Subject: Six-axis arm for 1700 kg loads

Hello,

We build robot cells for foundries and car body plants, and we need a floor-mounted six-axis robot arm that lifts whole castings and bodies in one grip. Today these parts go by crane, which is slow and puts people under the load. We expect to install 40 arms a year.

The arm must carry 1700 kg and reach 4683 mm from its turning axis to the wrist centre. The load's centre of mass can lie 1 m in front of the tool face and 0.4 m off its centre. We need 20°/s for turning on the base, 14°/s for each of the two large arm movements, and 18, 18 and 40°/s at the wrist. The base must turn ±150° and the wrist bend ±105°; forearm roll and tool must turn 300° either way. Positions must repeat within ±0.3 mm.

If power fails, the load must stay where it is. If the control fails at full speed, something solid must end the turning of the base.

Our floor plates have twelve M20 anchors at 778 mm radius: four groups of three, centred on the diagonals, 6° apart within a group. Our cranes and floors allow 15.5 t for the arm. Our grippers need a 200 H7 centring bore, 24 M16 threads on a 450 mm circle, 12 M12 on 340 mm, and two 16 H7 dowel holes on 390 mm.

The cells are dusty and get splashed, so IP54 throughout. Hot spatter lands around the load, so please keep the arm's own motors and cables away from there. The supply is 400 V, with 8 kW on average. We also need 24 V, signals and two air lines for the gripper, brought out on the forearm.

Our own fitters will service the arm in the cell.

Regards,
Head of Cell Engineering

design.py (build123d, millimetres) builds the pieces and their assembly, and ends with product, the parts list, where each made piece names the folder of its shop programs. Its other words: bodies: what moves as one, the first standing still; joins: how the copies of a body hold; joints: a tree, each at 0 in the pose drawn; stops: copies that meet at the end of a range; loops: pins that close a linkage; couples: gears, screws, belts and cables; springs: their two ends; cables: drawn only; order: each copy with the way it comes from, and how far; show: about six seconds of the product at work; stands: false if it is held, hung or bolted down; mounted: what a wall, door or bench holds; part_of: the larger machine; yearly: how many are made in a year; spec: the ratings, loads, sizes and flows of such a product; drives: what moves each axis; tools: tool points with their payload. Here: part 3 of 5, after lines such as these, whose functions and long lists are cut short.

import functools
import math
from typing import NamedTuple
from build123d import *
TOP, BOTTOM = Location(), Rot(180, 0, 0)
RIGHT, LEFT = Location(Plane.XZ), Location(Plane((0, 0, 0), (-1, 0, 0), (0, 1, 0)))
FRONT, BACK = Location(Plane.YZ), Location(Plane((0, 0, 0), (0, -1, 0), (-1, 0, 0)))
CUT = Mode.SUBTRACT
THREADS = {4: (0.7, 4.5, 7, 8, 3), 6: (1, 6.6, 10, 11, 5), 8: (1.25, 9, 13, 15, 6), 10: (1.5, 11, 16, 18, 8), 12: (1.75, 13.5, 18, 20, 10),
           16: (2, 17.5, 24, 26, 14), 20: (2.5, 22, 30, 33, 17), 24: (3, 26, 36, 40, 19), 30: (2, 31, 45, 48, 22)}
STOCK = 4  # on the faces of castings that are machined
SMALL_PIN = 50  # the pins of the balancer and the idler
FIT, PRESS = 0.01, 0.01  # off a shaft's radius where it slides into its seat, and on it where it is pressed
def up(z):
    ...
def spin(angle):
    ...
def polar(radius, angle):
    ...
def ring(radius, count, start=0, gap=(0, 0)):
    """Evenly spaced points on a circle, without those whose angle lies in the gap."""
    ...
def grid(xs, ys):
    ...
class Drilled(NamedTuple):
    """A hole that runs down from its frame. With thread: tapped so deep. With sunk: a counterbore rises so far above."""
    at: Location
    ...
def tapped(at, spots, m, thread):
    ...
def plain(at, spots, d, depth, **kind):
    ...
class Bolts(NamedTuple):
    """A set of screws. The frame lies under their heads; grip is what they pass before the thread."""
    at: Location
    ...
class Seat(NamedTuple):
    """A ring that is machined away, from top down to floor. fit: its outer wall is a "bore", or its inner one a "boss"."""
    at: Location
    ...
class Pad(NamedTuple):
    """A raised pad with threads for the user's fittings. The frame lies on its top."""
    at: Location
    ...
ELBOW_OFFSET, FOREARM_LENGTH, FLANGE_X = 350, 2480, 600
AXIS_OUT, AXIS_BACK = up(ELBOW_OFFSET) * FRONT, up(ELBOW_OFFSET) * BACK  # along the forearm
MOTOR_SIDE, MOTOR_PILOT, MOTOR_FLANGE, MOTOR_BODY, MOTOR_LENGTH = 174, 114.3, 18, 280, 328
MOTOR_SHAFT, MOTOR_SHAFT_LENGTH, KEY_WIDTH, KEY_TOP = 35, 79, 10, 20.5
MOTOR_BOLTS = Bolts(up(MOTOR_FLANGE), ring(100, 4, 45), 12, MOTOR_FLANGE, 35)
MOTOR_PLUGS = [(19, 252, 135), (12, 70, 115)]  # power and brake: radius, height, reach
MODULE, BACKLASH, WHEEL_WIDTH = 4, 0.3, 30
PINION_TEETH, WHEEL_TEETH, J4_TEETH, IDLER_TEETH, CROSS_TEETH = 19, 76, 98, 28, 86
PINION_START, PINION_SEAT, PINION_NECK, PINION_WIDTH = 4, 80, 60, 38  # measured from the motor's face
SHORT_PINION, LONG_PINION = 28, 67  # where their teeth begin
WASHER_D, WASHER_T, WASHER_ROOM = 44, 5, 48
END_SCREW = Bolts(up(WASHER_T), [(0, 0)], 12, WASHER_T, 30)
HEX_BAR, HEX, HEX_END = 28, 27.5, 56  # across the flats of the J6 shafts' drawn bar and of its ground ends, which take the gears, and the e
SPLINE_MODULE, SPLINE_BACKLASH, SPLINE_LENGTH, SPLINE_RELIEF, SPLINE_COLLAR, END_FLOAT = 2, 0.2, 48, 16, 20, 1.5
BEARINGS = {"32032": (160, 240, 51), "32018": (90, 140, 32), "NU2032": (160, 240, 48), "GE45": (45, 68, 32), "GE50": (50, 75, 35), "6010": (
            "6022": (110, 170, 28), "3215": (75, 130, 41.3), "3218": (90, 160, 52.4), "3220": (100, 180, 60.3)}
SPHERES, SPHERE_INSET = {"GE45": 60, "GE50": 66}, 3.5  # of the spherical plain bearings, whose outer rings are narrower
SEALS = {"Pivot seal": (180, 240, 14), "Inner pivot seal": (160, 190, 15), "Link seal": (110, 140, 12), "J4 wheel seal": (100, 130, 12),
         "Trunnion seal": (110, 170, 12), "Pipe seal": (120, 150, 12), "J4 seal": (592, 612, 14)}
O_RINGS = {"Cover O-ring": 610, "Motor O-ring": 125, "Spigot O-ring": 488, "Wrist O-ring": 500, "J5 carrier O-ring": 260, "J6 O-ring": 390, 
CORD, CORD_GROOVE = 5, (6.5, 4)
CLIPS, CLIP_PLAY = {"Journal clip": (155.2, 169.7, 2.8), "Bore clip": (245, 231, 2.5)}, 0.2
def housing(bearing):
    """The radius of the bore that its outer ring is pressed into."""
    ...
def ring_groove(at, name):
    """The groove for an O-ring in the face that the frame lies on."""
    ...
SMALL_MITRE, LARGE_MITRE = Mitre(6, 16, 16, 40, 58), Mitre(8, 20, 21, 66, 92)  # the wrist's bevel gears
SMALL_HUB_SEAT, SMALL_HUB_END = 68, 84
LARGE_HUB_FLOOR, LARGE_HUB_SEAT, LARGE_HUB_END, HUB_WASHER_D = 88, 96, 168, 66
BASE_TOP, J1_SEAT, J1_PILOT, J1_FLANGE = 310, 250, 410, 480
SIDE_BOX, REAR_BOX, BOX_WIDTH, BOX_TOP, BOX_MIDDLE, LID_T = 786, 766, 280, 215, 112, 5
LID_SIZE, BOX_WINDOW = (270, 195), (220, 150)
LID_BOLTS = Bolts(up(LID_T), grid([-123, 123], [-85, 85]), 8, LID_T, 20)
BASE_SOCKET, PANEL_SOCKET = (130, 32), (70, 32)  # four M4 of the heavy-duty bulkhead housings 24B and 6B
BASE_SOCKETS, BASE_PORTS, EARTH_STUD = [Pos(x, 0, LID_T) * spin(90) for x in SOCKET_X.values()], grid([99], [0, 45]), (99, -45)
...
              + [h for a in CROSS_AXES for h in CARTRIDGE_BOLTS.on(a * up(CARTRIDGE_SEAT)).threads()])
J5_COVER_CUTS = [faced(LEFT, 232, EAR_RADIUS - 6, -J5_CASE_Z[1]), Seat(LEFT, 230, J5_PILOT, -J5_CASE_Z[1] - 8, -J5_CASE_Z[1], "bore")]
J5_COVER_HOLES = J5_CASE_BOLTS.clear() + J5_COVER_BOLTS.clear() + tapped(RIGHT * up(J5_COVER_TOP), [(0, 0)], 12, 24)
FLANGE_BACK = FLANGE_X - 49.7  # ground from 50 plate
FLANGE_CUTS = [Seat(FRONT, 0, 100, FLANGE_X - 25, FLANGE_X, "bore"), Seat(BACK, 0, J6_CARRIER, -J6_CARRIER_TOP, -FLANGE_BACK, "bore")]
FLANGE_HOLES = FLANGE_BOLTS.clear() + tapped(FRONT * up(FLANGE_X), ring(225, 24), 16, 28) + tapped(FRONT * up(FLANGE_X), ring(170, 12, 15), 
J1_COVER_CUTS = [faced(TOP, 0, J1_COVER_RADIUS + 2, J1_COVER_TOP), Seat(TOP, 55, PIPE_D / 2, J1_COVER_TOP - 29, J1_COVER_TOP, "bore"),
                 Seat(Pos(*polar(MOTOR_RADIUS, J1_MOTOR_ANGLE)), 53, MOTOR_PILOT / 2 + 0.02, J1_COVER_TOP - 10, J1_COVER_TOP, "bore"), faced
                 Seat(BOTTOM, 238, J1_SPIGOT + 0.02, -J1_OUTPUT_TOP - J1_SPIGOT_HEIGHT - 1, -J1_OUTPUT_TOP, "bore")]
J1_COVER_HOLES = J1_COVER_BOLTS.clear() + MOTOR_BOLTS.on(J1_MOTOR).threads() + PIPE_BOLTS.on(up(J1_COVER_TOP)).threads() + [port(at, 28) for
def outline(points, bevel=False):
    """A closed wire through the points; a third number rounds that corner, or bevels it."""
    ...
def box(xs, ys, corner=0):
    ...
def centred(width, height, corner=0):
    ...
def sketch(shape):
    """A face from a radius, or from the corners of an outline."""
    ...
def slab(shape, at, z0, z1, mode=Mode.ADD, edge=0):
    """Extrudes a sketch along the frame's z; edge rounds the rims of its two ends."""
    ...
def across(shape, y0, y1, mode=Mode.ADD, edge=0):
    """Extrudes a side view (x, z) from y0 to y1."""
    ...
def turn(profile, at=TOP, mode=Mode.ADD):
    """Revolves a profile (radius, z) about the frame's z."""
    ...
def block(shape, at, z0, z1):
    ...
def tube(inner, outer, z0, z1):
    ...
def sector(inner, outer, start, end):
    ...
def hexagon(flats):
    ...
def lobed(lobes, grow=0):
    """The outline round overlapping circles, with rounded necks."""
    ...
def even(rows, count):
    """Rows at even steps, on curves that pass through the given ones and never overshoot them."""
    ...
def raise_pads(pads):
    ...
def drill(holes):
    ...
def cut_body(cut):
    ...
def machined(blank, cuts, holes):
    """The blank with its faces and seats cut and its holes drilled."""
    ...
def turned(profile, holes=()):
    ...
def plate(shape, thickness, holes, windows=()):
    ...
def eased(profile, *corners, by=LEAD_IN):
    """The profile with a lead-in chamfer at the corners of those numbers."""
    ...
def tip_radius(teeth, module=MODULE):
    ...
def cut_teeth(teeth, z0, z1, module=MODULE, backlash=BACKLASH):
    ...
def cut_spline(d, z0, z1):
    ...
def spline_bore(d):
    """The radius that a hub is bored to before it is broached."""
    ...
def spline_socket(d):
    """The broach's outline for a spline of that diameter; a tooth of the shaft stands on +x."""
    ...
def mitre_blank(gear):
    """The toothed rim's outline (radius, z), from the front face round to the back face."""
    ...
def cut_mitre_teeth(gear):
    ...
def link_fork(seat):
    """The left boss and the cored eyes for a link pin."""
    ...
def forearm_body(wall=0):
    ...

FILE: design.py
@functools.cache
def forearm_casting():
    with BuildPart() as part:
        add(forearm_body())
        turn(DRUM, AXIS_OUT)
        raise_pads(FOREARM_PADS)
        slab(box(PANEL_BOX_X, PANEL_Z, 12), RIGHT, 200, PANEL_FACE + STOCK)
        slab(box((150, TRUSS_Y[1]), (110, 590), 20), FRONT, FOREARM_REAR - STOCK, FOREARM_REAR + REAR_WALL)
        slab(IDLER_LOBE, AXIS_BACK * Pos(*IDLER_XY), -FOREARM_REAR - REAR_WALL, STOCK - FOREARM_REAR)  # closes the gear case in front of the idler
        add([block([(FOREARM_REAR + 40, y), (FOREARM_REAR + 40, TRUSS_Y[1] - 4), (x, y)], TOP, z, z + 32) for x, y, z in ((-225, 230, 195), (-180, 150, 552))])
        add(forearm_body(FOREARM_WALL) & block(centred(900, 1500), FRONT, FOREARM_REAR + REAR_WALL, 1700), mode=CUT)
        turn(DRUM_ROOM, AXIS_OUT, CUT)
        turn(DRUM_MOUTH, AXIS_OUT, CUT)
        for side in (RIGHT, LEFT):
            slab(ELBOW_BOSS, side, ELBOW_BOSS_BACK, ELBOW_BOSS_FACE + STOCK)
            turn([(0, ELBOW_BOSS_BACK - 6), (91, ELBOW_BOSS_BACK - 6), (91, ELBOW_BEARING_Z + STOCK), (116, ELBOW_BEARING_Z + STOCK), (116, 300), (0, 300)], side, CUT)
        turn([(0, J4_WHEEL_Z - 4), (100, J4_WHEEL_Z - 4), (112, 430), (0, 430)], AXIS_BACK)
        turn([(0, 380), (61, 380), (61, J4_BEARING_Z + STOCK), (86, J4_BEARING_Z + STOCK), (86, 490), (0, 490)], AXIS_BACK, CUT)
        slab(centred(*HATCH_WINDOW, 20), HATCH_AT, -60, 1, CUT)
        slab(box((-150, 150), (-150, 45), 45), FRONT, 40, 330, CUT)
        slab(box((-400, -220), (-130, 130), 40), TOP, -130, -60, CUT)
        slab(box((FOREARM_REAR + 28, PANEL_BOX_X[1] - 17), (PANEL_Z[0] + 26, PANEL_Z[1] - 26), 15), RIGHT, 270, 400, CUT)
        slab(box((-420, -175), (PANEL_Z[0] + 32, 470), 30), RIGHT, 200, 280, CUT)
    return part.part


def make_forearm():
    return machined(forearm_casting(), FOREARM_CUTS, FOREARM_HOLES)


@functools.cache
def tail_casting():
    with BuildPart() as part:
        slab(TAIL_PLAN, TOP, *TAIL_Z, edge=14)
        across(TRUSS, *TRUSS_Y, edge=12)
        across(TAIL_LUG, LINK_Y - RIGHT_LUG, LINK_Y - LUG_GAP, edge=10)
        raise_pads(TAIL_PADS)
        slab(TAIL_WELL, TOP, TAIL_Z[0] + 28, 100, CUT)
        slab(box((-760, -690), (-190, -40), 30), TOP, -150, -60, CUT)
        across(TRUSS_WINDOW, TRUSS_Y[0] + 35, 450, CUT)
        across(TRUSS_POCKET, TRUSS_Y[0] + 35, 450, CUT)
        link_fork(UPPER_PIN_SEAT)
        across(TRUSS_CORE, TRUSS_Y[0] - 1, TRUSS_Y[1] - 36, CUT)
        add([block(15, LINK_PIN_AT * RIGHT * Pos(*polar(110, a)), 36 + LINK_Y - TRUSS_Y[1], 1 - LUG_GAP) for a in (-38, 80)], mode=CUT)
        across(TAIL_CORE, LINK_Y - LUG_GAP - 10, TRUSS_Y[0] - 12, CUT)
        across(TAIL_SLOT, LINK_Y - LUG_GAP, LINK_Y + LUG_GAP, CUT)
    return part.part


def make_tail():
    return machined(tail_casting(), TAIL_CUTS, TAIL_HOLES)


@functools.cache
def gear_case_casting():
    face, motor_a = -FOREARM_REAR - STOCK, WRIST_MOTOR_XY["J4"]
    with BuildPart() as part:
        slab([(-238, -250, 110), (262, -250, 70), (262, 278, 150), (-238, 278, 190)], AXIS_BACK, face, GEAR_CASE_STEP)
        slab(IDLER_LOBE, AXIS_BACK * Pos(*IDLER_XY), face, MOTOR_PAD + STOCK)
        slab(102, AXIS_BACK * Pos(*LOBE_BRIDGE), GEAR_CASE_LOBES, MOTOR_PAD + STOCK)
        slab(185, AXIS_BACK, GEAR_CASE_STEP - 1, MOTOR_PAD + STOCK)
        raise_pads([Pad(at, 26, 26, 13, 10) for at in LOCK_PORTS[1:]])
        slab(box((-192, 192), (-260, -60), 30), AXIS_BACK, GEAR_CASE_LOBES, MOTOR_PAD + STOCK)
        for lobe in (motor_a, SPARE_LOBE):
            turn([(0, GEAR_CASE_LOBES), (100, GEAR_CASE_LOBES, 15), (104, GEAR_CASE_STEP + 10), (122, GEAR_CASE_STEP + 18, 6), (125, MOTOR_PAD + STOCK), (0, MOTOR_PAD + STOCK)], AXIS_BACK * Pos(*lobe))
        slab([(-202, -214, 74), (226, -214, 34), (226, 242, 114), (-202, 242, 154)], AXIS_BACK, face + 24, GEAR_CASE_STEP - 28, CUT)
        slab(box((-50, 50), (-222, -150), 15), AXIS_BACK, GEAR_CASE_LOBES, GEAR_CASE_FLOOR - 10, CUT)
        add([block(21, AXIS_BACK * Pos(*xy), face, GEAR_CASE_STEP - 1) for xy in GEAR_CASE_BOLTS.spots])
        slab(GEAR_CASE_MOUTH, AXIS_BACK, face - 1, GEAR_CASE_STEP - 28, CUT)
        slab(163, AXIS_BACK, face, GEAR_CASE_FLOOR, CUT)
        slab(IDLER_ROOM, AXIS_BACK * Pos(*IDLER_XY), face - 1, GEAR_CASE_FLOOR, CUT)
        for lobe in (motor_a, LOBE_BRIDGE, SPARE_LOBE):
            slab(78, AXIS_BACK * Pos(*lobe), GEAR_CASE_LOBES + 28, GEAR_CASE_FLOOR, CUT)
        for xy in WRIST_MOTOR_XY.values():
            slab(53, AXIS_BACK * Pos(*xy), GEAR_CASE_STEP - 20, MOTOR_PAD + 10, CUT)
        slab(31, AXIS_BACK * Pos(*IDLER_XY), IDLER_BOSS_Z - STOCK, GEAR_CASE_FLOOR + 1)
    return part.part


def make_gear_case():
    return machined(gear_case_casting(), GEAR_CASE_CUTS, GEAR_CASE_HOLES)


def neck(wall=0):
    return Solid.make_loft([FRONT * up(x) * outline(box((wall - right, left - wall), (wall - high, high - wall), corner - wall)) for x, right, left, high, corner in even(NECK_ROWS, 9)], ruled=wall > 0)


@functools.cache
def wrist_casting():
    radius, thickness = WRIST_FLANGE
    with BuildPart() as part:
        add(neck())
        turn([(0, WRIST_REAR - 5 - STOCK), (249, WRIST_REAR - 5 - STOCK), (249, WRIST_REAR - STOCK), (294, WRIST_REAR - STOCK), (296, WRIST_REAR + 1), (radius, WRIST_REAR + 1), (radius, WRIST_REAR + thickness, 14),
              (232, WRIST_REAR + thickness, 20), (185, WRIST_REAR + thickness + 45), (0, WRIST_REAR + thickness + 45)], FRONT)
        turn([(0, -J5_SEAT - 5 - STOCK), (124, -J5_SEAT - 5 - STOCK), (124, -J5_SEAT - STOCK), (243, -J5_SEAT - STOCK), (243, 37 - J5_SEAT), (240, 40 - J5_SEAT), (WRIST_HUB, 40 - J5_SEAT, 15),
              (WRIST_HUB, WRIST_LEFT - 5, 20), (118, WRIST_LEFT - 5), (118, WRIST_LEFT + STOCK), (0, WRIST_LEFT + STOCK)], LEFT)
        across([(-440, -110), (-440, 110), (-300, 160, 300), (-130, 200), (-130, -200), (-300, -160, 300)], 4 - J5_SEAT, 36 - J5_SEAT, edge=10)
        raise_pads([*WRIST_PADS, *(Pad(at, 26, 26, 13, 10) for at in WRIST_PORTS)])
        add(neck(28) & block(centred(600, 600), FRONT, QUILL_SEAT + 35, -100), mode=CUT)
        turn([(0, -200), (100, -200), (100, -128), (121, -128), (130, -119), (130, 126), (116, 140), (76, 140), (76, WRIST_LEFT - 37), (81, WRIST_LEFT - 37), (81, 220), (0, 220)], LEFT, CUT)
        turn([(0, 50), (94, 50), (94, -QUILL_SEAT - 36), (86, -QUILL_SEAT - 34), (86, STOCK - QUILL_SEAT), (130, STOCK - QUILL_SEAT), (132, 520), (0, 520)], BACK, CUT)
    return part.part


def make_wrist_body():
    return machined(wrist_casting(), WRIST_CUTS, WRIST_HOLES)


def oval(radius):
    return SlotCenterToCenter(CROSS_SPAN, 2 * radius, mode=Mode.PRIVATE)


OVAL_AT = Pos(CROSS_SPAN / 2, 0, 0) * LEFT


@functools.cache
def tilt_casting():
    front = J6_SEAT + STOCK
    rim, pocket = oval(OVAL_RADIUS), oval(OVAL_RADIUS - OVAL_RIM)
    with BuildPart() as part:
        turn([(0, 238), (100, 238), (150, 275), (230, 385, 30), (230, front), (0, front)], FRONT)
        slab([(40, 274), (300, 200, 500), (front, 208), (front, -208), (300, -200, 500), (40, -274)], RIGHT, *EAR_Y)
        across([(305, -140), (355, -205, 30), (front, -205), (front, 205), (355, 205, 30), (305, 140)], -EAR_Y[0] - 1, -60)
        turn([(0, 0), (380, 0), (380, 60), (275, 290, 300), (262, front + 1), (0, front + 1)], FRONT, Mode.INTERSECT)
        slab(EAR_RADIUS, RIGHT, EAR_Y[0], J5_CASE_Z[0] + STOCK)
        across(box((252, J6_SEAT - 2), (-122, 122), 60), 110, OVAL_Y[0] + 1)
        extrude(OVAL_AT * up(OVAL_Y[0]) * rim, OVAL_Y[1] + STOCK - OVAL_Y[0])
        raise_pads(TILT_PADS)
        extrude(OVAL_AT * up(OVAL_FLOOR) * pocket, 200, mode=CUT)
        slab(88, CROSS_AXES[0], WRIST_LEFT + 8, CARTRIDGE_SEAT + STOCK)
        slab(88, CROSS_AXES[1], OVAL_Y[0], CARTRIDGE_SEAT + STOCK)
        slab(236, RIGHT, EAR_Y[0] - 1, 300, CUT)
        turn([(0, 268), (85, 268, 15), (128, 303), (186, 392, 20), (186, 470), (0, 470)], FRONT, CUT)
        add([block(32, FRONT * Pos(-148, z), 332, 402) for z in (-114, 114)], mode=CUT)
        for axis in CROSS_AXES:
            turn([(0, 40), (59, 40), (59, CARTRIDGE_SEAT - 36), (51, CARTRIDGE_SEAT - 32), (51, 400), (0, 400)], axis, CUT)
    return part.part


def make_tilting_housing():
    return machined(tilt_casting(), TILT_CUTS, TILT_HOLES)


@functools.cache
def can_casting():
    with BuildPart() as part:
        turn([(0, CAN_REAR - 16), (150, CAN_REAR - 16, 6), (152, CAN_REAR), (CAN_RADIUS, CAN_REAR, 40), (CAN_RADIUS, CAN_FRONT + STOCK), (0, CAN_FRONT + STOCK)], FRONT)
        slab(70, RIGHT, -CAN_BOSS - STOCK, CAN_BOSS + STOCK)
        turn([(0, CAN_REAR + 14), (125, CAN_REAR + 14), (135, CAN_REAR + 30), (CAN_BORE, CAN_REAR + 30, 15), (CAN_BORE, 300), (0, 300)], FRONT, CUT)
        slab(30, RIGHT, -300, 300, CUT)
    return part.part


def make_can():
    return machined(can_casting(), CAN_CUTS, CAN_HOLES)


HOUSING_BLANK = [(238, CARRIER_TOP - STOCK), (CARRIER_RADIUS - 6, CARRIER_TOP - STOCK), (CARRIER_RADIUS - STOCK, CARRIER_TOP - 8 - STOCK), (CHEEK_BORE + 3, CARRIER_TOP - 8 - STOCK),
                 (CHEEK_BORE + STOCK, CHEEK_SEAT - STOCK), (HOUSING_RADIUS - 10, CHEEK_SEAT - STOCK), (HOUSING_RADIUS, HOUSING_WEB + STOCK), (HOUSING_RADIUS - 0.7, HOUSING_FACE - 10),
                 (HOUSING_RADIUS - 10, HOUSING_FACE + STOCK), (COVER_RADIUS + 2, HOUSING_FACE + STOCK),
                 (COVER_RADIUS + 1, HOUSING_TOP + STOCK), (GEAR_ROOM - 2, HOUSING_TOP + STOCK), (GEAR_ROOM - STOCK, HOUSING_WEB + STOCK), (237, HOUSING_WEB + STOCK)]
J1_COVER_BLANK = [(56, J1_COVER_TOP + STOCK), (J1_COVER_RADIUS - 10, J1_COVER_TOP + STOCK), (J1_COVER_RADIUS, J1_COVER_TOP - 12), (J1_COVER_RADIUS, J1_OUTPUT_TOP - STOCK), (244, J1_OUTPUT_TOP - STOCK), (239, J1_COVER_TOP - 28, 6), (57, J1_COVER_TOP - 28)]
J5_COVER_BLANK = [(0, J5_COVER_TOP), (226, J5_COVER_TOP, 22), (238, J5_COVER_FACE, 6), (EAR_RADIUS, J5_COVER_FACE, 3), (EAR_RADIUS, J5_CASE_Z[1] + 11), (EAR_RADIUS - 10, J5_CASE_Z[1] - STOCK), (J5_PILOT - STOCK, J5_CASE_Z[1] - STOCK),
                  (J5_PILOT - 5, J5_CASE_Z[1] + 10), (218, J5_CASE_Z[1] + 10), (207, J5_COVER_TOP - 26), (201, J5_COVER_TOP - 20), (0, J5_COVER_TOP - 20)]


def housing_casting():
    return turned(HOUSING_BLANK)


def make_shoulder_housing():
    return machined(housing_casting(), HOUSING_CUTS, HOUSING_HOLES)


def j1_cover_casting():
    with BuildPart() as part:
        turn(J1_COVER_BLANK)
        turn([(0, -30), (54, -30), (53, STOCK + 1), (0, STOCK + 1)], J1_MOTOR, CUT)
    return part.part


def make_j1_cover():
    return machined(j1_cover_casting(), J1_COVER_CUTS, J1_COVER_HOLES)


def j5_cover_casting():
    with BuildPart() as part:
        turn(J5_COVER_BLANK, RIGHT)
    return part.part


def make_j5_cover():
    return machined(j5_cover_casting(), J5_COVER_CUTS, J5_COVER_HOLES)


# ---------------------------------------------------------------- plates
def make_shoulder_cover():
    with BuildPart() as part:
        slab(COVER_RADIUS, TOP, COVER_FACE - COVER_T, COVER_FACE)
        add([block(53, Pos(m.position.X, m.position.Y), 600, 800) for m in [*SHOULDER_MOTORS, BLANK_AT]], mode=CUT)
    return machined(part.part, COVER_CUTS, COVER_HOLES)

def make_end_plate():
    with BuildPart() as part:
        turn(tube(41, CAN_RADIUS, CAN_FRONT - 5, CAN_FRONT + END_PLATE_T), FRONT)
    return machined(part.part, END_PLATE_CUTS, END_PLATE_HOLES)


def make_tool_flange():
    with BuildPart() as part:
        slab(FLANGE_D / 2, FRONT, FLANGE_BACK, FLANGE_X)
    return machined(part.part, FLANGE_CUTS, FLANGE_HOLES)


def socket_bolts(size):
    return Bolts(up(4), grid(*([-s / 2, s / 2] for s in size)), 4, 4, 10)


def socket_window(size):
    return centred(size[0] - 18, 35, 3)


def within(holes, frame):
    return [h._replace(at=frame.inverse() * h.at) for h in holes]


FRONT_HALF = STOP_RING_BOLTS._replace(spots=[s for s in STOP_RING_BOLTS.spots if s[0] > 0])
STOP_RING, POINTER, OVAL_COVER = up(TURRET_BOTTOM - STOP_RING_T), up(TURRET_BOTTOM - STOP_RING_T - POINTER_T), OVAL_AT * up(OVAL_Y[1] + GASKET_GAP)
DOG = POINTER * up(-DOG_T)


def dog_holes(thickness):
    """For the dog's screws and dowel, through a plate that lies between it and the turret."""
    return plain(up(thickness), DOG_BOLTS.spots, THREADS[DOG_BOLTS.m][1], thickness + 1) + plain(up(thickness), DOG_DOWEL.spots, DOG_DOWEL.d, thickness + 3, reamed=True)


STOP_RING_HOLES = (within(FRONT_HALF.clear() + POINTER_BOLTS.threads(), STOP_RING) + dog_holes(STOP_RING_T)
                   + plain(up(STOP_RING_T), [polar(DOG_CIRCLE, s * (k + 0.5) * DOG_PITCH) for s in (-1, 1) for k in range(1, 12)], 13.5, STOP_RING_T + 1))
DOG_HOLES = within(DOG_BOLTS._replace(grip=DOG_T - DOG_SUNK).clear(), DOG) + plain(up(DOG_T), DOG_DOWEL.spots, DOG_DOWEL.d, DOG_DOWEL.length - DOG_DOWEL_DEPTH - STOP_RING_T - POINTER_T + 1, reamed=True)
OVAL_HOLES = within(OVAL_BOLTS.clear(), OVAL_COVER) + [h for at in OVAL_PORTS for h in tapped(at, [(0, 0)], 12, OVAL_COVER_T + 4)]
# name: outline, thickness, holes, windows
PLATES = {
    "Box lid": (centred(*LID_SIZE, 8), LID_T, LID_BOLTS.clear(), []),
    "Battery lid": (centred(*LID_SIZE, 8), LID_T, LID_BOLTS.clear() + BATTERY_BOLTS.clear(), []),
    "Connector plate": (centred(*LID_SIZE, 8), LID_T, LID_BOLTS.clear() + tapped(up(LID_T), BASE_PORTS, 12, LID_T + 4) + tapped(up(LID_T), [EARTH_STUD], 10, LID_T + 4)
                        + [h for s in BASE_SOCKETS for h in socket_bolts(BASE_SOCKET).on(s).threads()], [(socket_window(BASE_SOCKET), s) for s in BASE_SOCKETS]),
    "Forearm panel": (centred(PANEL_LENGTH, PANEL_Z[1] - PANEL_Z[0], 8), PANEL_T, PANEL_BOLTS.clear() + tapped(up(PANEL_T), PANEL_PORTS, 12, PANEL_T + 4)
                      + [h for s in PANEL_SOCKETS for h in socket_bolts(PANEL_SOCKET).on(s).threads()] + socket_bolts(ROUND_SOCKET).on(ROUND_SOCKET_AT).threads(),
                      [(socket_window(PANEL_SOCKET), s) for s in PANEL_SOCKETS] + [(GLAND_D / 2, Pos(*PANEL_GLAND)), (15, ROUND_SOCKET_AT)]),
    "Forearm hatch": (centred(*HATCH_SIZE, 8), CAP_T, HATCH_BOLTS.clear(), []),
    "Elbow shim": (ELBOW_FLANGE[0] / 2, SHIM_T, plain(up(SHIM_T), ELBOW_BOLTS.spots, THREADS[12][1], SHIM_T + 1), [(ELBOW_PIN_D / 2 + 0.5, TOP)]),
    "Blank plate": (centred(BLANK_SIDE, BLANK_SIDE, 10), BLANK_T, BLANK_BOLTS.clear(), []),
    "Small elbow cap": (ELBOW_FLANGE[0] / 2, CAP_T, within(SMALL_CAP_BOLTS.clear(), up(PIN_SEAT + ELBOW_FLANGE[1])), []),
    "Large elbow cap": (LEFT_BOSS - 3, CAP_T, within(LARGE_CAP_BOLTS.clear(), up(BOSS_FACE)), []),
    "Keeper plate": (centred(40, 110, 10), KEEPER_T, KEEPER_BOLTS.clear() + ROD_PIN_SCREW.clear(), []),
    "J1 pointer": ([(x, s * y, *r) for s in (-1, 1) for x, y, *r in POINTER_SIDE[::-s]], POINTER_T, within(POINTER_BOLTS.clear(), POINTER) + dog_holes(POINTER_T), []),
}


def make_plate(name):
    return plate(*PLATES[name])


def make_stop_ring():  # in halves, to suit the cutting table
    with BuildPart() as part:
        extrude(sector(*STOP_RING_RADII, *STOP_RING_SPAN), STOP_RING_T, dir=(0, 0, 1))
        drill(STOP_RING_HOLES)
    return part.part


def make_dog():
    with BuildPart() as part:
        slab([(x, s * x * math.tan(math.radians(DOG_ANGLE))) for s in (-1, 1) for x in DOG_RADII[::-s]], TOP, 0, DOG_T)
        drill(DOG_HOLES)
    return part.part


def make_oval_cover():
    face = oval(OVAL_RADIUS)
    with BuildPart() as part:
        extrude(face, OVAL_COVER_T)
        drill(OVAL_HOLES)
    return part.part


def make_oval_gasket():
    face = oval(OVAL_RADIUS) - oval(OVAL_RADIUS - OVAL_RIM)
    with BuildPart() as part:
        extrude(face, GASKET_T)
        drill(plain(up(GASKET_T), [tuple(h.at.position)[:2] for h in OVAL_HOLES if h.sunk], THREADS[6][1], GASKET_T + 1))
    return part.part


# ---------------------------------------------------------------- turned pieces: (radius, z) from the inside, round the outside, back to the inside
def link_pin(seat):
    r, journal = LINK_PIN_D / 2 - FIT, BEARINGS["32018"][0] / 2 - FIT
    return eased([(0, -LINK_PIN_END), (journal, -LINK_PIN_END), (journal, LINK_SEAL_Z), (r, LINK_SEAL_Z), (r, seat), (LINK_FLANGE[0] / 2, seat),
                  (LINK_FLANGE[0] / 2, seat + LINK_FLANGE[1]), (0, seat + LINK_FLANGE[1])], 1, 3, 6), LINK_BOLTS.on(up(seat)).clear() + SLEEVE_SCREW.on(BOTTOM).threads()


def trunnion_pin(span):
    """It slides into the turret and its bearing, and is drawn by the thread in its head; its shoulder guides the can sideways."""
    r, (d, t), (journal, _, width) = SMALL_PIN / 2 - FIT, TRUNNION_FLANGE, BEARINGS["GE45"]
    shoulder, end = CAN_BOSS + END_PLAY - span, CAN_BOSS - width - 1 - span
    return (eased([(0, end), (journal / 2 - FIT, end), (journal / 2 - FIT, shoulder), (r, shoulder), (r, 0), (d / 2, 0), (d / 2, t), (0, t)], 1, 6),
            TRUNNION_BOLTS.clear() + tapped(up(t), [(0, 0)], 12, 24))


ELBOW_JOURNAL, ELBOW_END, ELBOW_TOP = BEARINGS["32032"][0] / 2 - FIT, ELBOW_SEAL_Z - 18, PIN_SEAT + ELBOW_FLANGE[1]
PIN_MOUTH, PIPE_MOUTH = 10, 4  # the bevels that the cables pass
SMALL_JOURNAL, SPACER_RIB = SMALL_PIN / 2 - FIT, LINK_SHOULDER_BORE - 0.5  # the rib centres a spacer until its pin is in
QUILL_END, CARTRIDGE_END = QUILL_SEAT + LARGE_HUB_SEAT, SMALL_HUB_SEAT - CARTRIDGE_SEAT
# name: profile, holes
TURNED = {
    "Elbow pin": (eased(eased([(ELBOW_PIN_BORE / 2, ELBOW_END), (ELBOW_JOURNAL, ELBOW_END), (ELBOW_JOURNAL, ELBOW_BEARING_Z + 51), (ELBOW_PIN_D / 2 - FIT, ELBOW_BEARING_Z + 51),
                               (ELBOW_PIN_D / 2 - FIT, PIN_SEAT + SHIM_T), (ELBOW_FLANGE[0] / 2, PIN_SEAT + SHIM_T), (ELBOW_FLANGE[0] / 2, ELBOW_TOP), (ELBOW_PIN_BORE / 2, ELBOW_TOP)], 1, 3, 6), 0, 10, by=PIN_MOUTH),
                  ELBOW_BOLTS.clear() + SMALL_CAP_BOLTS.threads()),
    "Lower link pin": link_pin(LOWER_PIN_SEAT),
    "Upper link pin": link_pin(UPPER_PIN_SEAT),
    "Link sleeve": (eased([(11, LINK_PIN_END + 1), (45.02, LINK_PIN_END + 1), (45.02, LINK_SEAL_Z), (LINK_PIN_D / 2 - FIT, LINK_SEAL_Z), (LINK_PIN_D / 2 - FIT, RIGHT_LUG), (16.5, RIGHT_LUG),
                           (16.5, RIGHT_LUG - SLEEVE_SCREW.sunk), (11, RIGHT_LUG - SLEEVE_SCREW.sunk)], 2, 3, 4), []),
    "Link spacer": (eased([(45.05, -LINK_SHOULDER), (53, -LINK_SHOULDER), (53, -2), (SPACER_RIB, -2), (SPACER_RIB, 2), (53, 2), (53, LINK_SHOULDER), (45.05, LINK_SHOULDER)], 0, 7), []),
    "Outer trunnion pin": trunnion_pin(TRUNNION_SPANS[0]),
    "Inner trunnion pin": trunnion_pin(TRUNNION_SPANS[1]),
    "Rod pin": (eased(tube(0, SMALL_JOURNAL, -ROD_PIN_LENGTH, 0), 1, 2), ROD_PIN_SCREW.threads()),
    "Idler pin": (eased([(0, IDLER_PIN_Z[0]), (SMALL_JOURNAL, IDLER_PIN_Z[0]), (SMALL_JOURNAL, -FOREARM_REAR), (29, -FOREARM_REAR), (29, IDLER_Z), (SMALL_JOURNAL, IDLER_Z),
                         (SMALL_JOURNAL, IDLER_Z + IDLER_LENGTH), (IDLER_SPIGOT / 2 - FIT, IDLER_Z + IDLER_LENGTH), (IDLER_SPIGOT / 2 - FIT, IDLER_PIN_Z[1]), (0, IDLER_PIN_Z[1])], 1, 6, 8), []),
    "Crush cup": (tube(0, CUP_D / 2, 0, CUP_LENGTH), [h._replace(sunk=CUP_LENGTH - CUP_FLOOR, bore=CUP_BORE) for h in CUP_SCREW.clear()]),
    "Shaft washer": (tube(6.75, WASHER_D / 2, 0, WASHER_T), []),
    "Hub washer": (tube(6.75, HUB_WASHER_D / 2, 0, WASHER_T), []),
    "Cable pipe": (eased(eased([(PIPE_BORE / 2, -PIPE_LENGTH), (PIPE_D / 2 - 0.08, -PIPE_LENGTH), (PIPE_D / 2 - 0.08, 0), (PIPE_FLANGE[0] / 2, 0), (PIPE_FLANGE[0] / 2, PIPE_FLANGE[1]),
                                (PIPE_BORE / 2, PIPE_FLANGE[1])], 1, 4), 0, 7, by=PIPE_MOUTH), PIPE_BOLTS.clear()),
    "Guide bush": (eased([(ROD_D / 2 + 0.04, -BUSH_LENGTH), (BUSH_D / 2 - FIT, -BUSH_LENGTH), (BUSH_D / 2 - FIT, 0), (BUSH_FLANGE[0] / 2, 0), (BUSH_FLANGE[0] / 2, BUSH_FLANGE[1]), (ROD_D / 2 + 0.04, BUSH_FLANGE[1])], 1, 4, 5),
                   BUSH_BOLTS.clear()),
    "Spring seat": (eased([(THREADS[ROD_THREAD][1] / 2, -SEAT_T), (SEAT_RADIUS, -SEAT_T), (SEAT_RADIUS, 0), (OUTER_PILOT, 0), (OUTER_PILOT, SEAT_STEP), (INNER_PILOT, SEAT_STEP), (INNER_PILOT, 2 * SEAT_STEP),
                           (ROD_D / 2 + 0.03, 2 * SEAT_STEP), (ROD_D / 2 + 0.03, -SEAT_T / 2), (THREADS[ROD_THREAD][1] / 2, -SEAT_T / 2)], 1, 2, 4, 6, 7), []),
    "Bevel quill": (eased([(QUILL_BORE / 2, QUILL_END + 52.4), (80 - PRESS, QUILL_END + 52.4), (80 - PRESS, QUILL_END), (QUILL_D / 2 - FIT, QUILL_END), (QUILL_D / 2 - FIT, 0), (QUILL_FLANGE[0] / 2, 0),
                           (QUILL_FLANGE[0] / 2, QUILL_FLANGE[1]), (QUILL_BORE / 2, QUILL_FLANGE[1])], 2, 3, 6), QUILL_BOLTS.clear()),
    "Cross cartridge": (eased([(35, CARTRIDGE_END + 16), (40 - PRESS, CARTRIDGE_END + 16), (40 - PRESS, CARTRIDGE_END), (CARTRIDGE_D / 2 - FIT, CARTRIDGE_END), (CARTRIDGE_D / 2 - FIT, 0), (CARTRIDGE_FLANGE[0] / 2, 0),
                               (CARTRIDGE_FLANGE[0] / 2, CARTRIDGE_FLANGE[1]), (40 - PRESS, CARTRIDGE_FLANGE[1]), (40 - PRESS, CARTRIDGE_FLANGE[1] - 16), (35, CARTRIDGE_FLANGE[1] - 16)], 2, 3, 6, 7), CARTRIDGE_BOLTS.clear()),
}


def make_turned(name):
    return turned(*TURNED[name])


class Gear(NamedTuple):
    profile: list
    teeth: int
    face: tuple  # from and to, along z
    drive: str = ""  # a "key" or "hex" through the bore
    holes: list = []
    spline: int = 0  # the diameter of the splined shaft that it takes


def pinion(start):
    bore, neck, tip, end = MOTOR_SHAFT / 2 + FIT, PINION_NECK / 2, tip_radius(PINION_TEETH), start + PINION_WIDTH
    nose = [(bore, -PINION_SEAT), (neck, -PINION_SEAT), (neck, -end)] if end < PINION_SEAT else [(bore, -PINION_SEAT), (WASHER_ROOM / 2, -PINION_SEAT), (WASHER_ROOM / 2, -end)]
    return Gear(eased([*nose, (tip, -end), (tip, -start), (neck, -start), (neck, -PINION_START), (bore, -PINION_START)], 7), PINION_TEETH, (-end, -start), "key")


def hex_wheel(teeth, neck, journal=0):
    """A wheel with a journal for a 6010 in front, and one of that diameter behind."""
    top, tip, floor, r = neck + WHEEL_WIDTH, tip_radius(teeth), neck + 14, journal / 2 + PRESS
    back = [(r + 3, top), (r + 3, top + 2), (r, top + 2), (r, top + 20), (WASHER_ROOM / 2, top + 20)] if journal else [(WASHER_ROOM / 2, top)]
    return Gear(eased([(HEX / 2, 0), (25 + PRESS, 0), (25 + PRESS, 16), (29, 16), (29, neck), (tip, neck), (tip, top), *back, (WASHER_ROOM / 2, floor), (HEX / 2, floor)], 1, *[10] * bool(journal)),
                teeth, (neck, top), "hex")


def stacked_wheel(teeth, shaft, seat, body, length, own, carried):
    """A wrist wheel on the splined shaft of that diameter. Its journal, seat long, runs in its own bearing; the next wheel's is let into its back."""
    journal, bore, (_, outside, width) = BEARINGS[own][0] / 2 + PRESS, spline_bore(shaft), BEARINGS[carried]
    shoulder, floor, start, tip = round(1.15 * journal), length - width, length - WHEEL_WIDTH, tip_radius(teeth)
    return Gear(eased([(bore, 0), (journal, 0), (journal, seat), (shoulder, seat), (shoulder, seat + 4), (body, seat + 4), (body, start), (tip, start), (tip, length), (housing(carried), length),
                       (housing(carried), floor), (0.44 * outside, floor), (0.44 * outside, floor - 4), (bore, floor - 4)], 0, 1, 9), teeth, (start, length), spline=shaft)


WHEEL_TIP, IDLER_TIP = tip_radius(WHEEL_TEETH), tip_radius(IDLER_TEETH)
GEARS = {
    "Pinion": pinion(SHORT_PINION),
    "Long pinion": pinion(LONG_PINION),
    "J1 wheel": Gear(eased(tube(75, WHEEL_TIP, 0, WHEEL_WIDTH), 0, 3), WHEEL_TEETH, (0, WHEEL_WIDTH), holes=J1_WHEEL_BOLTS.clear()),
    "Shoulder wheel": Gear(eased(tube(SHOULDER_WHEEL_BORE / 2, WHEEL_TIP, 0, WHEEL_WIDTH), 0, 3), WHEEL_TEETH, (0, WHEEL_WIDTH), holes=SHOULDER_WHEEL_BOLTS.clear()),
    "J4 wheel": stacked_wheel(J4_TEETH, OUTER_SHAFT, -FOREARM_REAR - J4_WHEEL_Z, 80, J5_WHEEL_Z + BEARINGS["3215"][2] - J4_WHEEL_Z, "3220", "3215"),
    "J5 wheel": stacked_wheel(WHEEL_TEETH, MIDDLE_SHAFT, BEARINGS["3215"][2], 48, J6_WHEEL_Z + BEARINGS["6010"][2] - J5_WHEEL_Z, "3215", "6010"),
    "J6 wheel": hex_wheel(WHEEL_TEETH, 26, BEARINGS["6012"][0]),
    "Cross wheel": hex_wheel(CROSS_TEETH, CROSS_WHEEL_NECK),
    "Idler": Gear(eased([(35, 16), (housing("6010"), 16), (housing("6010"), 0), (IDLER_TIP, 0), (IDLER_TIP, IDLER_LENGTH), (housing("6010"), IDLER_LENGTH), (housing("6010"), IDLER_LENGTH - 16),
                         (35, IDLER_LENGTH - 16)], 2, 5), IDLER_TEETH, (0, IDLER_LENGTH)),
}
SMALL_MITRE_BLANK = eased([(HEX / 2, SMALL_MITRE.front), *mitre_blank(SMALL_MITRE), (29, SMALL_MITRE.back), (29, SMALL_HUB_SEAT), (25 + PRESS, SMALL_HUB_SEAT), (25 + PRESS, SMALL_HUB_END), (HEX / 2, SMALL_HUB_END)], 8)
LARGE_MITRE_BLANK = eased([(spline_bore(MIDDLE_SHAFT), LARGE_HUB_FLOOR), (35, LARGE_HUB_FLOOR), (35, SMALL_HUB_END), (40 - PRESS, SMALL_HUB_END), (40 - PRESS, LARGE_MITRE.front), *mitre_blank(LARGE_MITRE),
                           (52, LARGE_MITRE.back), (52, LARGE_HUB_SEAT), (45 + PRESS, LARGE_HUB_SEAT), (45 + PRESS, LARGE_HUB_END), (spline_bore(MIDDLE_SHAFT), LARGE_HUB_END)], 4, 12, 13)
HEX_BORE, KEYWAY_TOP = HEX + 0.05, KEY_TOP + 0.3


def make_gear(name):
    gear = GEARS[name]
    with BuildPart() as part:
        turn(gear.profile)
        cut_teeth(gear.teeth, *gear.face)
        if gear.drive:
            slab(hexagon(HEX_BORE) if gear.drive == "hex" else box((0, KEYWAY_TOP), (-KEY_WIDTH / 2, KEY_WIDTH / 2)), TOP, -200, 200, CUT)
        if gear.spline:
            slab(spline_socket(gear.spline), TOP, -1, 200, CUT)
        if gear.holes:
            drill(gear.holes)
    return part.part


def make_small_mitre():
    with BuildPart() as part:
        turn(SMALL_MITRE_BLANK)
        cut_mitre_teeth(SMALL_MITRE)
        slab(hexagon(HEX_BORE), TOP, 0, 200, CUT)
    return part.part


def make_large_mitre():
    with BuildPart() as part:
        turn(LARGE_MITRE_BLANK)
        cut_mitre_teeth(LARGE_MITRE)
        slab(spline_socket(MIDDLE_SHAFT), TOP, 0, 200, CUT)
    return part.part


SPLINES = {"J4 spline": OUTER_SHAFT, "J5 spline": MIDDLE_SHAFT}  # one is welded to each end of its tube
SPLINE_Z = (SPLINE_COLLAR + SPLINE_RELIEF, SPLINE_COLLAR + SPLINE_RELIEF + SPLINE_LENGTH)


def spline_blank(d):
    bore, root = d / 2 - SHAFT_WALL, d / 2 - WELD_WALL
    return eased([(bore, -WELD_SPIGOT), (root - WELD_PLAY, -WELD_SPIGOT), (root - WELD_PLAY, 0), (root + WELD_LAND, 0), (d / 2, WELD_GROOVE), (d / 2, SPLINE_Z[1]), (bore, SPLINE_Z[1])], 0, 1, 5, 6)


def spline_relief(d):
    """The groove that the hob runs out into."""
    return tube(d / 2 - 2.5 * SPLINE_MODULE, d, SPLINE_COLLAR, SPLINE_Z[0])


def make_spline(name):
    with BuildPart() as part:
        turn(spline_blank(SPLINES[name]))
        turn(spline_relief(SPLINES[name]), mode=CUT)
        cut_spline(SPLINES[name], *SPLINE_Z)
    return part.part


STEADY_BUSH = eased(tube(HEX_BAR / 2 - 0.5, MIDDLE_SHAFT / 2 - SHAFT_WALL - 0.3, 0, 40), 1, 2)


def make_steady_bush():  # keeps the long inner shaft from whirling
    with BuildPart() as part:
        turn(STEADY_BUSH)
        slab(hexagon(HEX_BAR - 0.05), TOP, -1, 41, CUT)
    return part.part


def end_threads(z0, z1, m, depth):
    return tapped(up(z1), [(0, 0)], m, depth) + tapped(up(z0) * BOTTOM, [(0, 0)], m, depth)


def end_bores(z0, z1, d, depth):
    return plain(up(z1), [(0, 0)], d, depth) + plain(up(z0) * BOTTOM, [(0, 0)], d, depth)


CROSS_PLAY = 0.6  # a cross shaft stands so far out of its wheel, so that its end screws don't load the bearings
CROSS_SHAFT_Z = (SMALL_MITRE.front, CROSS_WHEEL_Z + CROSS_WHEEL_NECK + 14 + CROSS_PLAY)
# name: section, outside, from and to, holes
SHAFTS = {
    "J4 shaft": ("tube", OUTER_SHAFT, OUTER_SHAFT_X, []),
    "J5 shaft": ("tube", MIDDLE_SHAFT, MIDDLE_SHAFT_X, end_bores(*MIDDLE_SHAFT_X, MIDDLE_SHAFT - 2 * WELD_WALL, WELD_SPIGOT)),
    "J6 shaft": ("hex", HEX_BAR, INNER_SHAFT_X, end_threads(*INNER_SHAFT_X, 12, 29)),
    "Cross shaft": ("hex", HEX_BAR, CROSS_SHAFT_Z, end_threads(*CROSS_SHAFT_Z, 12, 29)),
    "Balancer rod": ("round", ROD_D, (0, ROD_LENGTH), end_threads(0, ROD_LENGTH, ROD_THREAD, ROD_THREAD_LENGTH)),
}


def make_shaft(name):
    section, size, span, holes = SHAFTS[name]
    with BuildPart() as part:
        slab(hexagon(HEX) if section == "hex" else size / 2, TOP, *span)
        if section == "hex":
            slab(hexagon(size), TOP, span[0] + HEX_END, span[1] - HEX_END)
        if section == "tube":
            slab(size / 2 - TUBE_WALLS[name], TOP, *span, CUT)
        if name == "Balancer rod":
            add([cut_body(flat) for flat in ROD_FLATS], mode=CUT)
        if holes:
            drill(holes)
    return part.part


EYE_OUTLINE = [(-EYE_SHANK, -35), (-70, -35, 30), (-35, -EYE_RADIUS, 30), (EYE_RADIUS, -EYE_RADIUS, 57), (EYE_RADIUS, EYE_RADIUS, 57), (-35, EYE_RADIUS, 30), (-70, 35, 30), (-EYE_SHANK, 35)]
EYE_CUTS = [Seat(TOP, 0, 34.5, -EYE_WIDTH / 2 - 1, EYE_WIDTH / 2), Seat(TOP, 34, housing("GE50"), SPHERE_INSET - BEARINGS["GE50"][2] / 2, EYE_WIDTH / 2, "bore")]
EYE_LOCK = Pos(20 - EYE_SHANK, 0)
EYE_HOLES = tapped(BACK * up(EYE_SHANK), [(0, 0)], ROD_THREAD, ROD_THREAD_LENGTH) + [Drilled(EYE_LOCK * up(EYE_WIDTH / 2), 12, 32, 27)]


def make_rod_eye():
    with BuildPart() as part:
        slab(EYE_OUTLINE, TOP, -EYE_WIDTH / 2, EYE_WIDTH / 2)
    return machined(part.part, EYE_CUTS, EYE_HOLES)


SPRING_FITTED = CAN_FRONT - 5 - SPRING_SEAT_X


def make_spring(name):
    """A coil's envelope at its fitted length."""
    coil = SPRINGS[name]
    return turned(tube(coil.outer / 2 - coil.wire, coil.outer / 2, 0, SPRING_FITTED - coil.lift))


# ---------------------------------------------------------------- bought parts
def make_cap_screw(m, length):
    _, _, head, _, key = THREADS[m]
    with BuildPart() as part:
        turn([(0, -length), (m / 2 - 0.6, -length), (m / 2, 0.6 - length), (m / 2, 0), (head / 2, 0), (head / 2, 0.9 * m), (head / 2 - 0.1 * m, m), (0, m)])
        slab(hexagon(key), TOP, 0.45 * m, m, CUT)
    return part.part


def make_set_screw(length):
    with BuildPart() as part:
        turn([(0, -length), (5.4, -length), (6, 0.6 - length), (6, 0), (0, 0)])
        slab(hexagon(6), TOP, -6, 0, CUT)
    return part.part


STUDS, NUT_HEIGHT = {"Eye stud": 70, "Seat stud": 90}, 24
STUD_DEPTH = ROD_THREAD_LENGTH - 5


def make_stud(name):
    return turned(eased(tube(0, ROD_THREAD / 2, -STUDS[name], 0), 1, 2))


def make_nut():
    with BuildPart() as part:
        slab(hexagon(46), TOP, 0, NUT_HEIGHT)
        slab(ROD_THREAD / 2, TOP, 0, NUT_HEIGHT, CUT)
    return part.part


def make_nut_washer():
    return turned(tube(THREADS[ROD_THREAD][1] / 2, 28, 0, 4))

def make_dowel(dowels):
    return turned(eased(tube(0, dowels.d / 2, 0, dowels.length), 1, 2, by=dowels.d / 10))


def make_diamond_pin():
    """Its round shank is ground to r6 and pressed in; its head bears on two lands, which lie on x."""
    r, half, side = (TAIL_DOWELS.d + DIAMOND_PRESS) / 2, TAIL_DOWELS.length / 2, (TAIL_DOWELS.d - DIAMOND_PLAY) / 2
    with BuildPart() as part:
        turn(eased([(0, 0), (r, 0), (r, half), (side, half), (side, 2 * half), (0, 2 * half)], 1, 4, by=r / 5))
        land = math.sqrt(side ** 2 - (DIAMOND_LAND / 2) ** 2)
        for s in (-1, 1):
            slab([(-land, s * DIAMOND_LAND / 2), (0, s * DIAMOND_WAIST / 2), (land, s * DIAMOND_LAND / 2), (r, 2 * s * r), (-r, 2 * s * r)], TOP, half, 2 * half, CUT)
    return part.part


def make_ball_joint(name, outer):
    """One ring of a spherical plain bearing."""
    d, big, width = BEARINGS[name]
    with BuildPart() as part:
        turn(eased(tube(d / 2, big / 2, SPHERE_INSET, width - SPHERE_INSET), 1, 2) if outer else eased(tube(d / 2, big / 2, 0, width), 0, 3, by=0.5))
        with Locations((0, 0, width / 2)):
            Sphere(SPHERES[name] / 2 + 0.02 * outer, mode=CUT if outer else Mode.INTERSECT)
    return part.part


def make_race(name, outer):
    """One ring of a bearing; the rolling elements go with the inner one, but a cylindrical roller bearing's with the outer."""
    if name in SPHERES:
        return make_ball_joint(name, outer)
    d, big, width = BEARINGS[name]
    middle, depth, half = (d + big) / 4, (big - d) / 2, 0.3 * width
    land, track = middle + 0.14 * depth, middle + 0.3 * depth
    if name.startswith("NU"):
        raceway = d / 2 + depth / 4
        return turned(eased([(land, 0), (big / 2, 0), (big / 2, width), (land, width), (land, width / 2 + half), (raceway + 0.02, width / 2 + half), (raceway + 0.02, width / 2 - half), (land, width / 2 - half)], 1, 2)
                      if outer else eased(tube(d / 2, raceway, 0, width), 0, 1, 2, 3))
    if outer:
        return turned(eased([(land, 0), (big / 2, 0), (big / 2, width), (land, width), (land, width / 2 + half), (track, width / 2 + 0.6 * half), (track, width / 2 - 0.6 * half), (land, width / 2 - half)], 1, 2))
    rib = middle - 0.14 * depth
    return turned(eased([(d / 2, 0), (rib, 0), (rib, width / 2 - half + 0.03), (land, width / 2 - half + 0.03), (track - 0.02, width / 2 - 0.6 * half + 0.02), (track - 0.02, width / 2 + 0.6 * half - 0.02),
                   (land, width / 2 + half - 0.03), (rib, width / 2 + half - 0.03), (rib, width), (d / 2, width)], 0, 9))


def make_seal(name):
    d, big, width = SEALS[name]
    return turned([(d / 2 - 0.3, 2), (d / 2 + 2.5, 2), (d / 2 + 3.5, width - 3), (big / 2 - 3, width - 3), (big / 2 - 3, 0), (big / 2, 0), (big / 2, width), (d / 2 + 1, width), (d / 2 + 1, 5)])


def make_clip(name):
    """An open ring of flat wire; it has no lugs, so that the journal's passes through the rollers."""
    root, edge, thickness = CLIPS[name]
    with BuildPart() as part:
        turn(tube(*sorted((root / 2, edge / 2)), 0, thickness))
        slab(box((0, root), (-5, 5) if root < edge else (-15, 15)), TOP, 0, thickness, CUT)
    return part.part


def make_o_ring(name):
    with BuildPart() as part:
        Torus((O_RINGS[name] + CORD) / 2, CORD / 2)
    return part.part


def make_case_cord():
    path = lobed(GEAR_CASE_GROOVE.lobes, (GEAR_CASE_CORD - GEAR_CASE_GROOVE.width) / 2).outer_wire()
    section = Plane(path @ 0, z_dir=path % 0) * sketch(GEAR_CASE_CORD / 2)
    with BuildPart() as part:
        sweep(section, path)
    return part.part


def octagon(side, corner):
    a, b = side / 2, side / 2 - corner
    return [(a, -b), (a, b), (b, a), (-b, a), (-a, b), (-a, -b), (-b, -a), (b, -a)]


ROTOR = [(22.5, -PINION_START), (22.5, 45), (52, 45), (52, 215), (17.5, 215), (17.5, 235), (60, 235), (60, 245), (17.5, 245), (17.5, 275)]  # with the brake's disc
ROTOR_END = END_SCREW._replace(at=BOTTOM * up(MOTOR_SHAFT_LENGTH + WASHER_T)).threads()


def room_for(profile, play=0.2):
    return Solid.revolve(RIGHT * Face(outline(profile).offset_2d(play, Kind.INTERSECTION)) & block(box((0, 900), (-10, 10)), TOP, -3000, 3000), 360, Axis.Z)


def make_motor():
    with BuildPart() as part:
        slab(octagon(MOTOR_SIDE, 6), TOP, 0, MOTOR_FLANGE)
        slab(MOTOR_PILOT / 2, TOP, -3, 0)
        slab(octagon(MOTOR_SIDE, 49), TOP, MOTOR_FLANGE, MOTOR_BODY)
        for radius, height, reach in MOTOR_PLUGS:
            slab(radius, up(height) * RIGHT, 80, reach)
        add([room_for([(0, -PINION_START), *ROTOR, (0, ROTOR[-1][1])]), cut_body(ring_groove(BOTTOM, "Motor O-ring"))], mode=CUT)
        drill(MOTOR_BOLTS.clear())
    return part.part


def key(z0, z1):
    slab(box((-KEY_WIDTH / 2 + 0.01, KEY_WIDTH / 2 - 0.01), (z0, z1), 4.9), FRONT, 12, KEY_TOP)


def make_rotor():
    with BuildPart() as part:
        turn([(0, -MOTOR_SHAFT_LENGTH), (MOTOR_SHAFT / 2, -MOTOR_SHAFT_LENGTH), (MOTOR_SHAFT / 2, -PINION_START), *ROTOR, (0, ROTOR[-1][1])])
        key(-75, -8)
        drill(ROTOR_END)
    return part.part


ENCODER_PLUG = (0, -62, MOTOR_BODY + 26)


def make_encoder():
    with BuildPart() as part:
        slab(octagon(MOTOR_SIDE, 49), TOP, MOTOR_BODY, MOTOR_BODY + 12)
        slab(octagon(92, 20), TOP, MOTOR_BODY + 12, MOTOR_LENGTH - 7)
        slab(box((-28, 28), (-30, 14), 5), TOP, MOTOR_LENGTH - 7, MOTOR_LENGTH)
        slab(9, up(ENCODER_PLUG[2]) * RIGHT, 40, -ENCODER_PLUG[1])
    return part.part


class Reducer(NamedTuple):
    """A cycloidal reducer with its own main bearings and seals. Case and carrier meet at radius, between the two heights of span."""
    radius: float
    span: tuple
    case: list  # the case's outside, from the bottom to the top
    carrier: tuple  # the carrier's faces below and above
    shaft: list  # the input
    case_holes: list
    carrier_holes: list
    shaft_holes: list
    grams: tuple


J4_SOCKET_END, J4_OUTPUT, J5_INPUT_END = J4_INPUT_END + 65, FOREARM_LENGTH + WRIST_REAR, LARGE_HUB_FLOOR + 1
SPIGOT = 0.2  # off the radius of a reducer's spigots
J5_SPIGOT, J6_SPIGOT = J5_PILOT - SPIGOT / 2, J6_PILOT - SPIGOT / 2
J1_SPIGOT_RING = J1_OUTPUT_TOP + J1_SPIGOT_HEIGHT / 2
# the O-ring that is let into a face of a reducer, and that face
FACE_SEALS = {"J4 case": ("Wrist O-ring", up(J4_OUTPUT)), "J5 case": ("Spigot O-ring", up(J5_CASE_Z[1])), "J5 carrier": ("J5 carrier O-ring", up(J5_SEAT) * BOTTOM), "J6 case": ("J6 O-ring", up(J6_SEAT) * BOTTOM)}
GROOVES = {"J1 carrier": Seat(up(J1_SPIGOT_RING), O_RINGS["Spigot O-ring"] / 2, J1_SPIGOT + 1, -CORD_GROOVE[0] / 2, CORD_GROOVE[0] / 2 - 0.5),
           **{part: ring_groove(at, name) for part, (name, at) in FACE_SEALS.items()}}
J6_HEX = (CROSS_SPAN + SMALL_MITRE.front + 0.5, CROSS_SPAN + SMALL_HUB_END)
REDUCERS = {
    "J1": Reducer(J1_OUTPUT, (120, 340), [(J1_PILOT - SPIGOT, 120), (J1_PILOT - SPIGOT, J1_SEAT), (J1_FLANGE, J1_SEAT), (J1_FLANGE, BASE_TOP), (J1_PILOT, BASE_TOP), (J1_PILOT, 340)],
                  ([(90, 125), (J1_OUTPUT, 125)], [(J1_OUTPUT, 340), (J1_OUTPUT - SPIGOT, 340), (J1_OUTPUT - SPIGOT, J1_OUTPUT_TOP), (J1_SPIGOT - FIT, J1_OUTPUT_TOP),
                                                   (J1_SPIGOT - FIT, J1_OUTPUT_TOP + J1_SPIGOT_HEIGHT), (232, J1_OUTPUT_TOP + J1_SPIGOT_HEIGHT), (232, J1_OUTPUT_TOP), (90, J1_OUTPUT_TOP)]),
                  [(65, 124), (100, 124), (100, 290), (130, 290), (130, 335), (100, 335), (100, J1_WHEEL_Z), (75 - FIT, J1_WHEEL_Z), (75 - FIT, J1_WHEEL_Z + 8), (65, J1_WHEEL_Z + 8)],
                  J1_CASE_BOLTS.clear(), TURRET_BOLTS._replace(spots=ring(335, 30)).threads() + J1_COVER_BOLTS.threads(), J1_WHEEL_BOLTS.on(up(J1_WHEEL_Z)).threads(), (270000, 520000, 40000)),
    "Shoulder": Reducer(CARRIER_RADIUS, (DISC_OUTER - 1, 605), [(0, DISC_OUTER - 1), (0, DISC_OUTER - 8), (DISC_PILOT - SPIGOT, DISC_OUTER - 8), (DISC_PILOT - SPIGOT, DISC_OUTER), (DISC_RADIUS, DISC_OUTER), (DISC_RADIUS, RIM_OUTER), (360, RIM_OUTER), (360, 605)],
                        ([(0, DISC_OUTER), (CARRIER_RADIUS, DISC_OUTER)], [(CARRIER_RADIUS, 605), (CARRIER_RADIUS - SPIGOT, 605), (CARRIER_RADIUS - SPIGOT, CARRIER_TOP), (0, CARRIER_TOP)]),
                        [(0, DISC_OUTER), (25, DISC_OUTER), (25, 560), (50, 560), (50, 600), (25, 600), (25, 626), (70, 626), (70, SHOULDER_WHEEL_Z),
                         (SHOULDER_WHEEL_BORE / 2 - FIT, SHOULDER_WHEEL_Z), (SHOULDER_WHEEL_BORE / 2 - FIT, SHOULDER_WHEEL_Z + 12), (0, SHOULDER_WHEEL_Z + 12)],
                        J2_DISC_BOLTS._replace(spots=ring(412, 48) + ring(380, 48)).threads(), CARRIER_BOLTS.threads(), SHOULDER_WHEEL_BOLTS.on(up(SHOULDER_WHEEL_Z)).threads(), (230000, 310000, 5000)),
    "J4": Reducer(245, (1845, 1968), [(275, 1845), (275, 1915), (296, 1915), (296, J4_OUTPUT), (245, J4_OUTPUT), (245, 1976), (34, 1976), (34, 1968)],
                  ([(50, J4_SEAT - 8), (110 - SPIGOT / 2, J4_SEAT - 8), (110 - SPIGOT / 2, J4_SEAT), (245, J4_SEAT)], [(245, 1967), (50, 1967)]),
                  [(34, J4_SOCKET_END), (spline_bore(OUTER_SHAFT), J4_SOCKET_END), (spline_bore(OUTER_SHAFT), J4_INPUT_END), (52, J4_INPUT_END), (52, 1900), (75, 1900), (75, 1940), (52, 1940), (52, 1967), (34, 1967)],
                  within(WRIST_BOLTS.threads(), FRONT * up(-FOREARM_LENGTH)) + plain(up(1976), J4_CARRIER_BOLTS.spots, 28, 9, flat=True), within(J4_CARRIER_BOLTS.clear(), AXIS_OUT), [], (72000, 165000, 10000)),
    "J5": Reducer(230, (J5_CASE_Z[0] - 7, 309), [(J5_SPIGOT, J5_CASE_Z[0] - 7), (J5_SPIGOT, J5_CASE_Z[0]), (282, J5_CASE_Z[0]), (282, J5_CASE_Z[1]), (J5_SPIGOT, J5_CASE_Z[1]), (J5_SPIGOT, J5_CASE_Z[1] + 7),
                                                     (196, J5_CASE_Z[1] + 7), (196, 409), (20, 409), (20, 401), (188, 401), (188, 309)],
                  ([(0, J5_SEAT + 6), (120, J5_SEAT + 6), (120, J5_SEAT), (230, J5_SEAT)], [(230, 308), (185, 308), (185, 400), (0, 400)]),
                  [(0, J5_INPUT_END), (MIDDLE_SHAFT / 2, J5_INPUT_END), (MIDDLE_SHAFT / 2, LARGE_HUB_END), (38, LARGE_HUB_END), (38, 335), (58, 335), (58, 375), (25, 375), (25, 400), (0, 400)],
                  within(J5_CASE_BOLTS._replace(at=RIGHT * up(J5_CASE_Z[1] + 1), sunk=0).clear() + J5_COVER_BOLTS.threads(), RIGHT), within(J5_CARRIER_BOLTS.threads(), RIGHT),
                  END_SCREW.on(up(J5_INPUT_END) * BOTTOM).threads(), (30000, 190000, 10000)),
    "J6": Reducer(J6_CARRIER, (J6_SEAT - 7, J6_CASE_TOP), [(J6_SPIGOT, J6_SEAT - 7), (J6_SPIGOT, J6_SEAT), (228, J6_SEAT), (228, J6_CASE_TOP)],
                  ([(0, J6_SEAT + 2), (J6_CARRIER, J6_SEAT + 2)], [(J6_CARRIER, J6_CASE_TOP), (J6_CARRIER - SPIGOT / 2, J6_CASE_TOP), (J6_CARRIER - SPIGOT / 2, J6_CARRIER_TOP), (0, J6_CARRIER_TOP)]),
                  [(0, J6_HEX[1]), (25, J6_HEX[1]), (25, 480), (45, 480), (45, 510), (0, 510)],
                  within(J6_CASE_BOLTS.clear(), FRONT), within(FLANGE_BOLTS.threads(), FRONT), END_SCREW.on(up(J6_HEX[0]) * BOTTOM).threads(), (32000, 75000, 2000)),
}


def main_bearings(reducer, play):
    """The face between case and carrier, with the two rows of rollers."""
    r, (z0, z1) = reducer.radius + play, reducer.span
    return [p for z in (z0 + 18, z1 - 18) for p in ((r, z - 11 - play), (r + 9, z - 4 - play), (r + 9, z + 4 + play), (r, z + 11 + play))]


def make_reducer_case(name):
    reducer = REDUCERS[name]
    bore, (z0, z1) = reducer.radius + 0.05, reducer.span
    with BuildPart() as part:
        turn([(bore, z0), *reducer.case, (bore, z1), *main_bearings(reducer, 0.05)[::-1]])
        if name == "J6":
            add([block(J6_CASE_LUG, spin(a) * Rot(0, -90, 0), -J6_LUG[0] / 2, J6_LUG[0] / 2) for a in (0, 180)])
        if f"{name} case" in GROOVES:
            add(cut_body(GROOVES[f"{name} case"]), mode=CUT)
        drill(reducer.case_holes)
    return part.part


def make_reducer_carrier(name):
    reducer = REDUCERS[name]
    with BuildPart() as part:
        turn([*reducer.carrier[0], *main_bearings(reducer, 0), *reducer.carrier[1]])
        add(room_for(reducer.shaft, 0.05), mode=CUT)
        if reducer.shaft[0][0]:
            slab(reducer.shaft[0][0] + 1, TOP, 0, 3000, CUT)
        if f"{name} carrier" in GROOVES:
            add(cut_body(GROOVES[f"{name} carrier"]), mode=CUT)
        drill(reducer.carrier_holes)
    return part.part
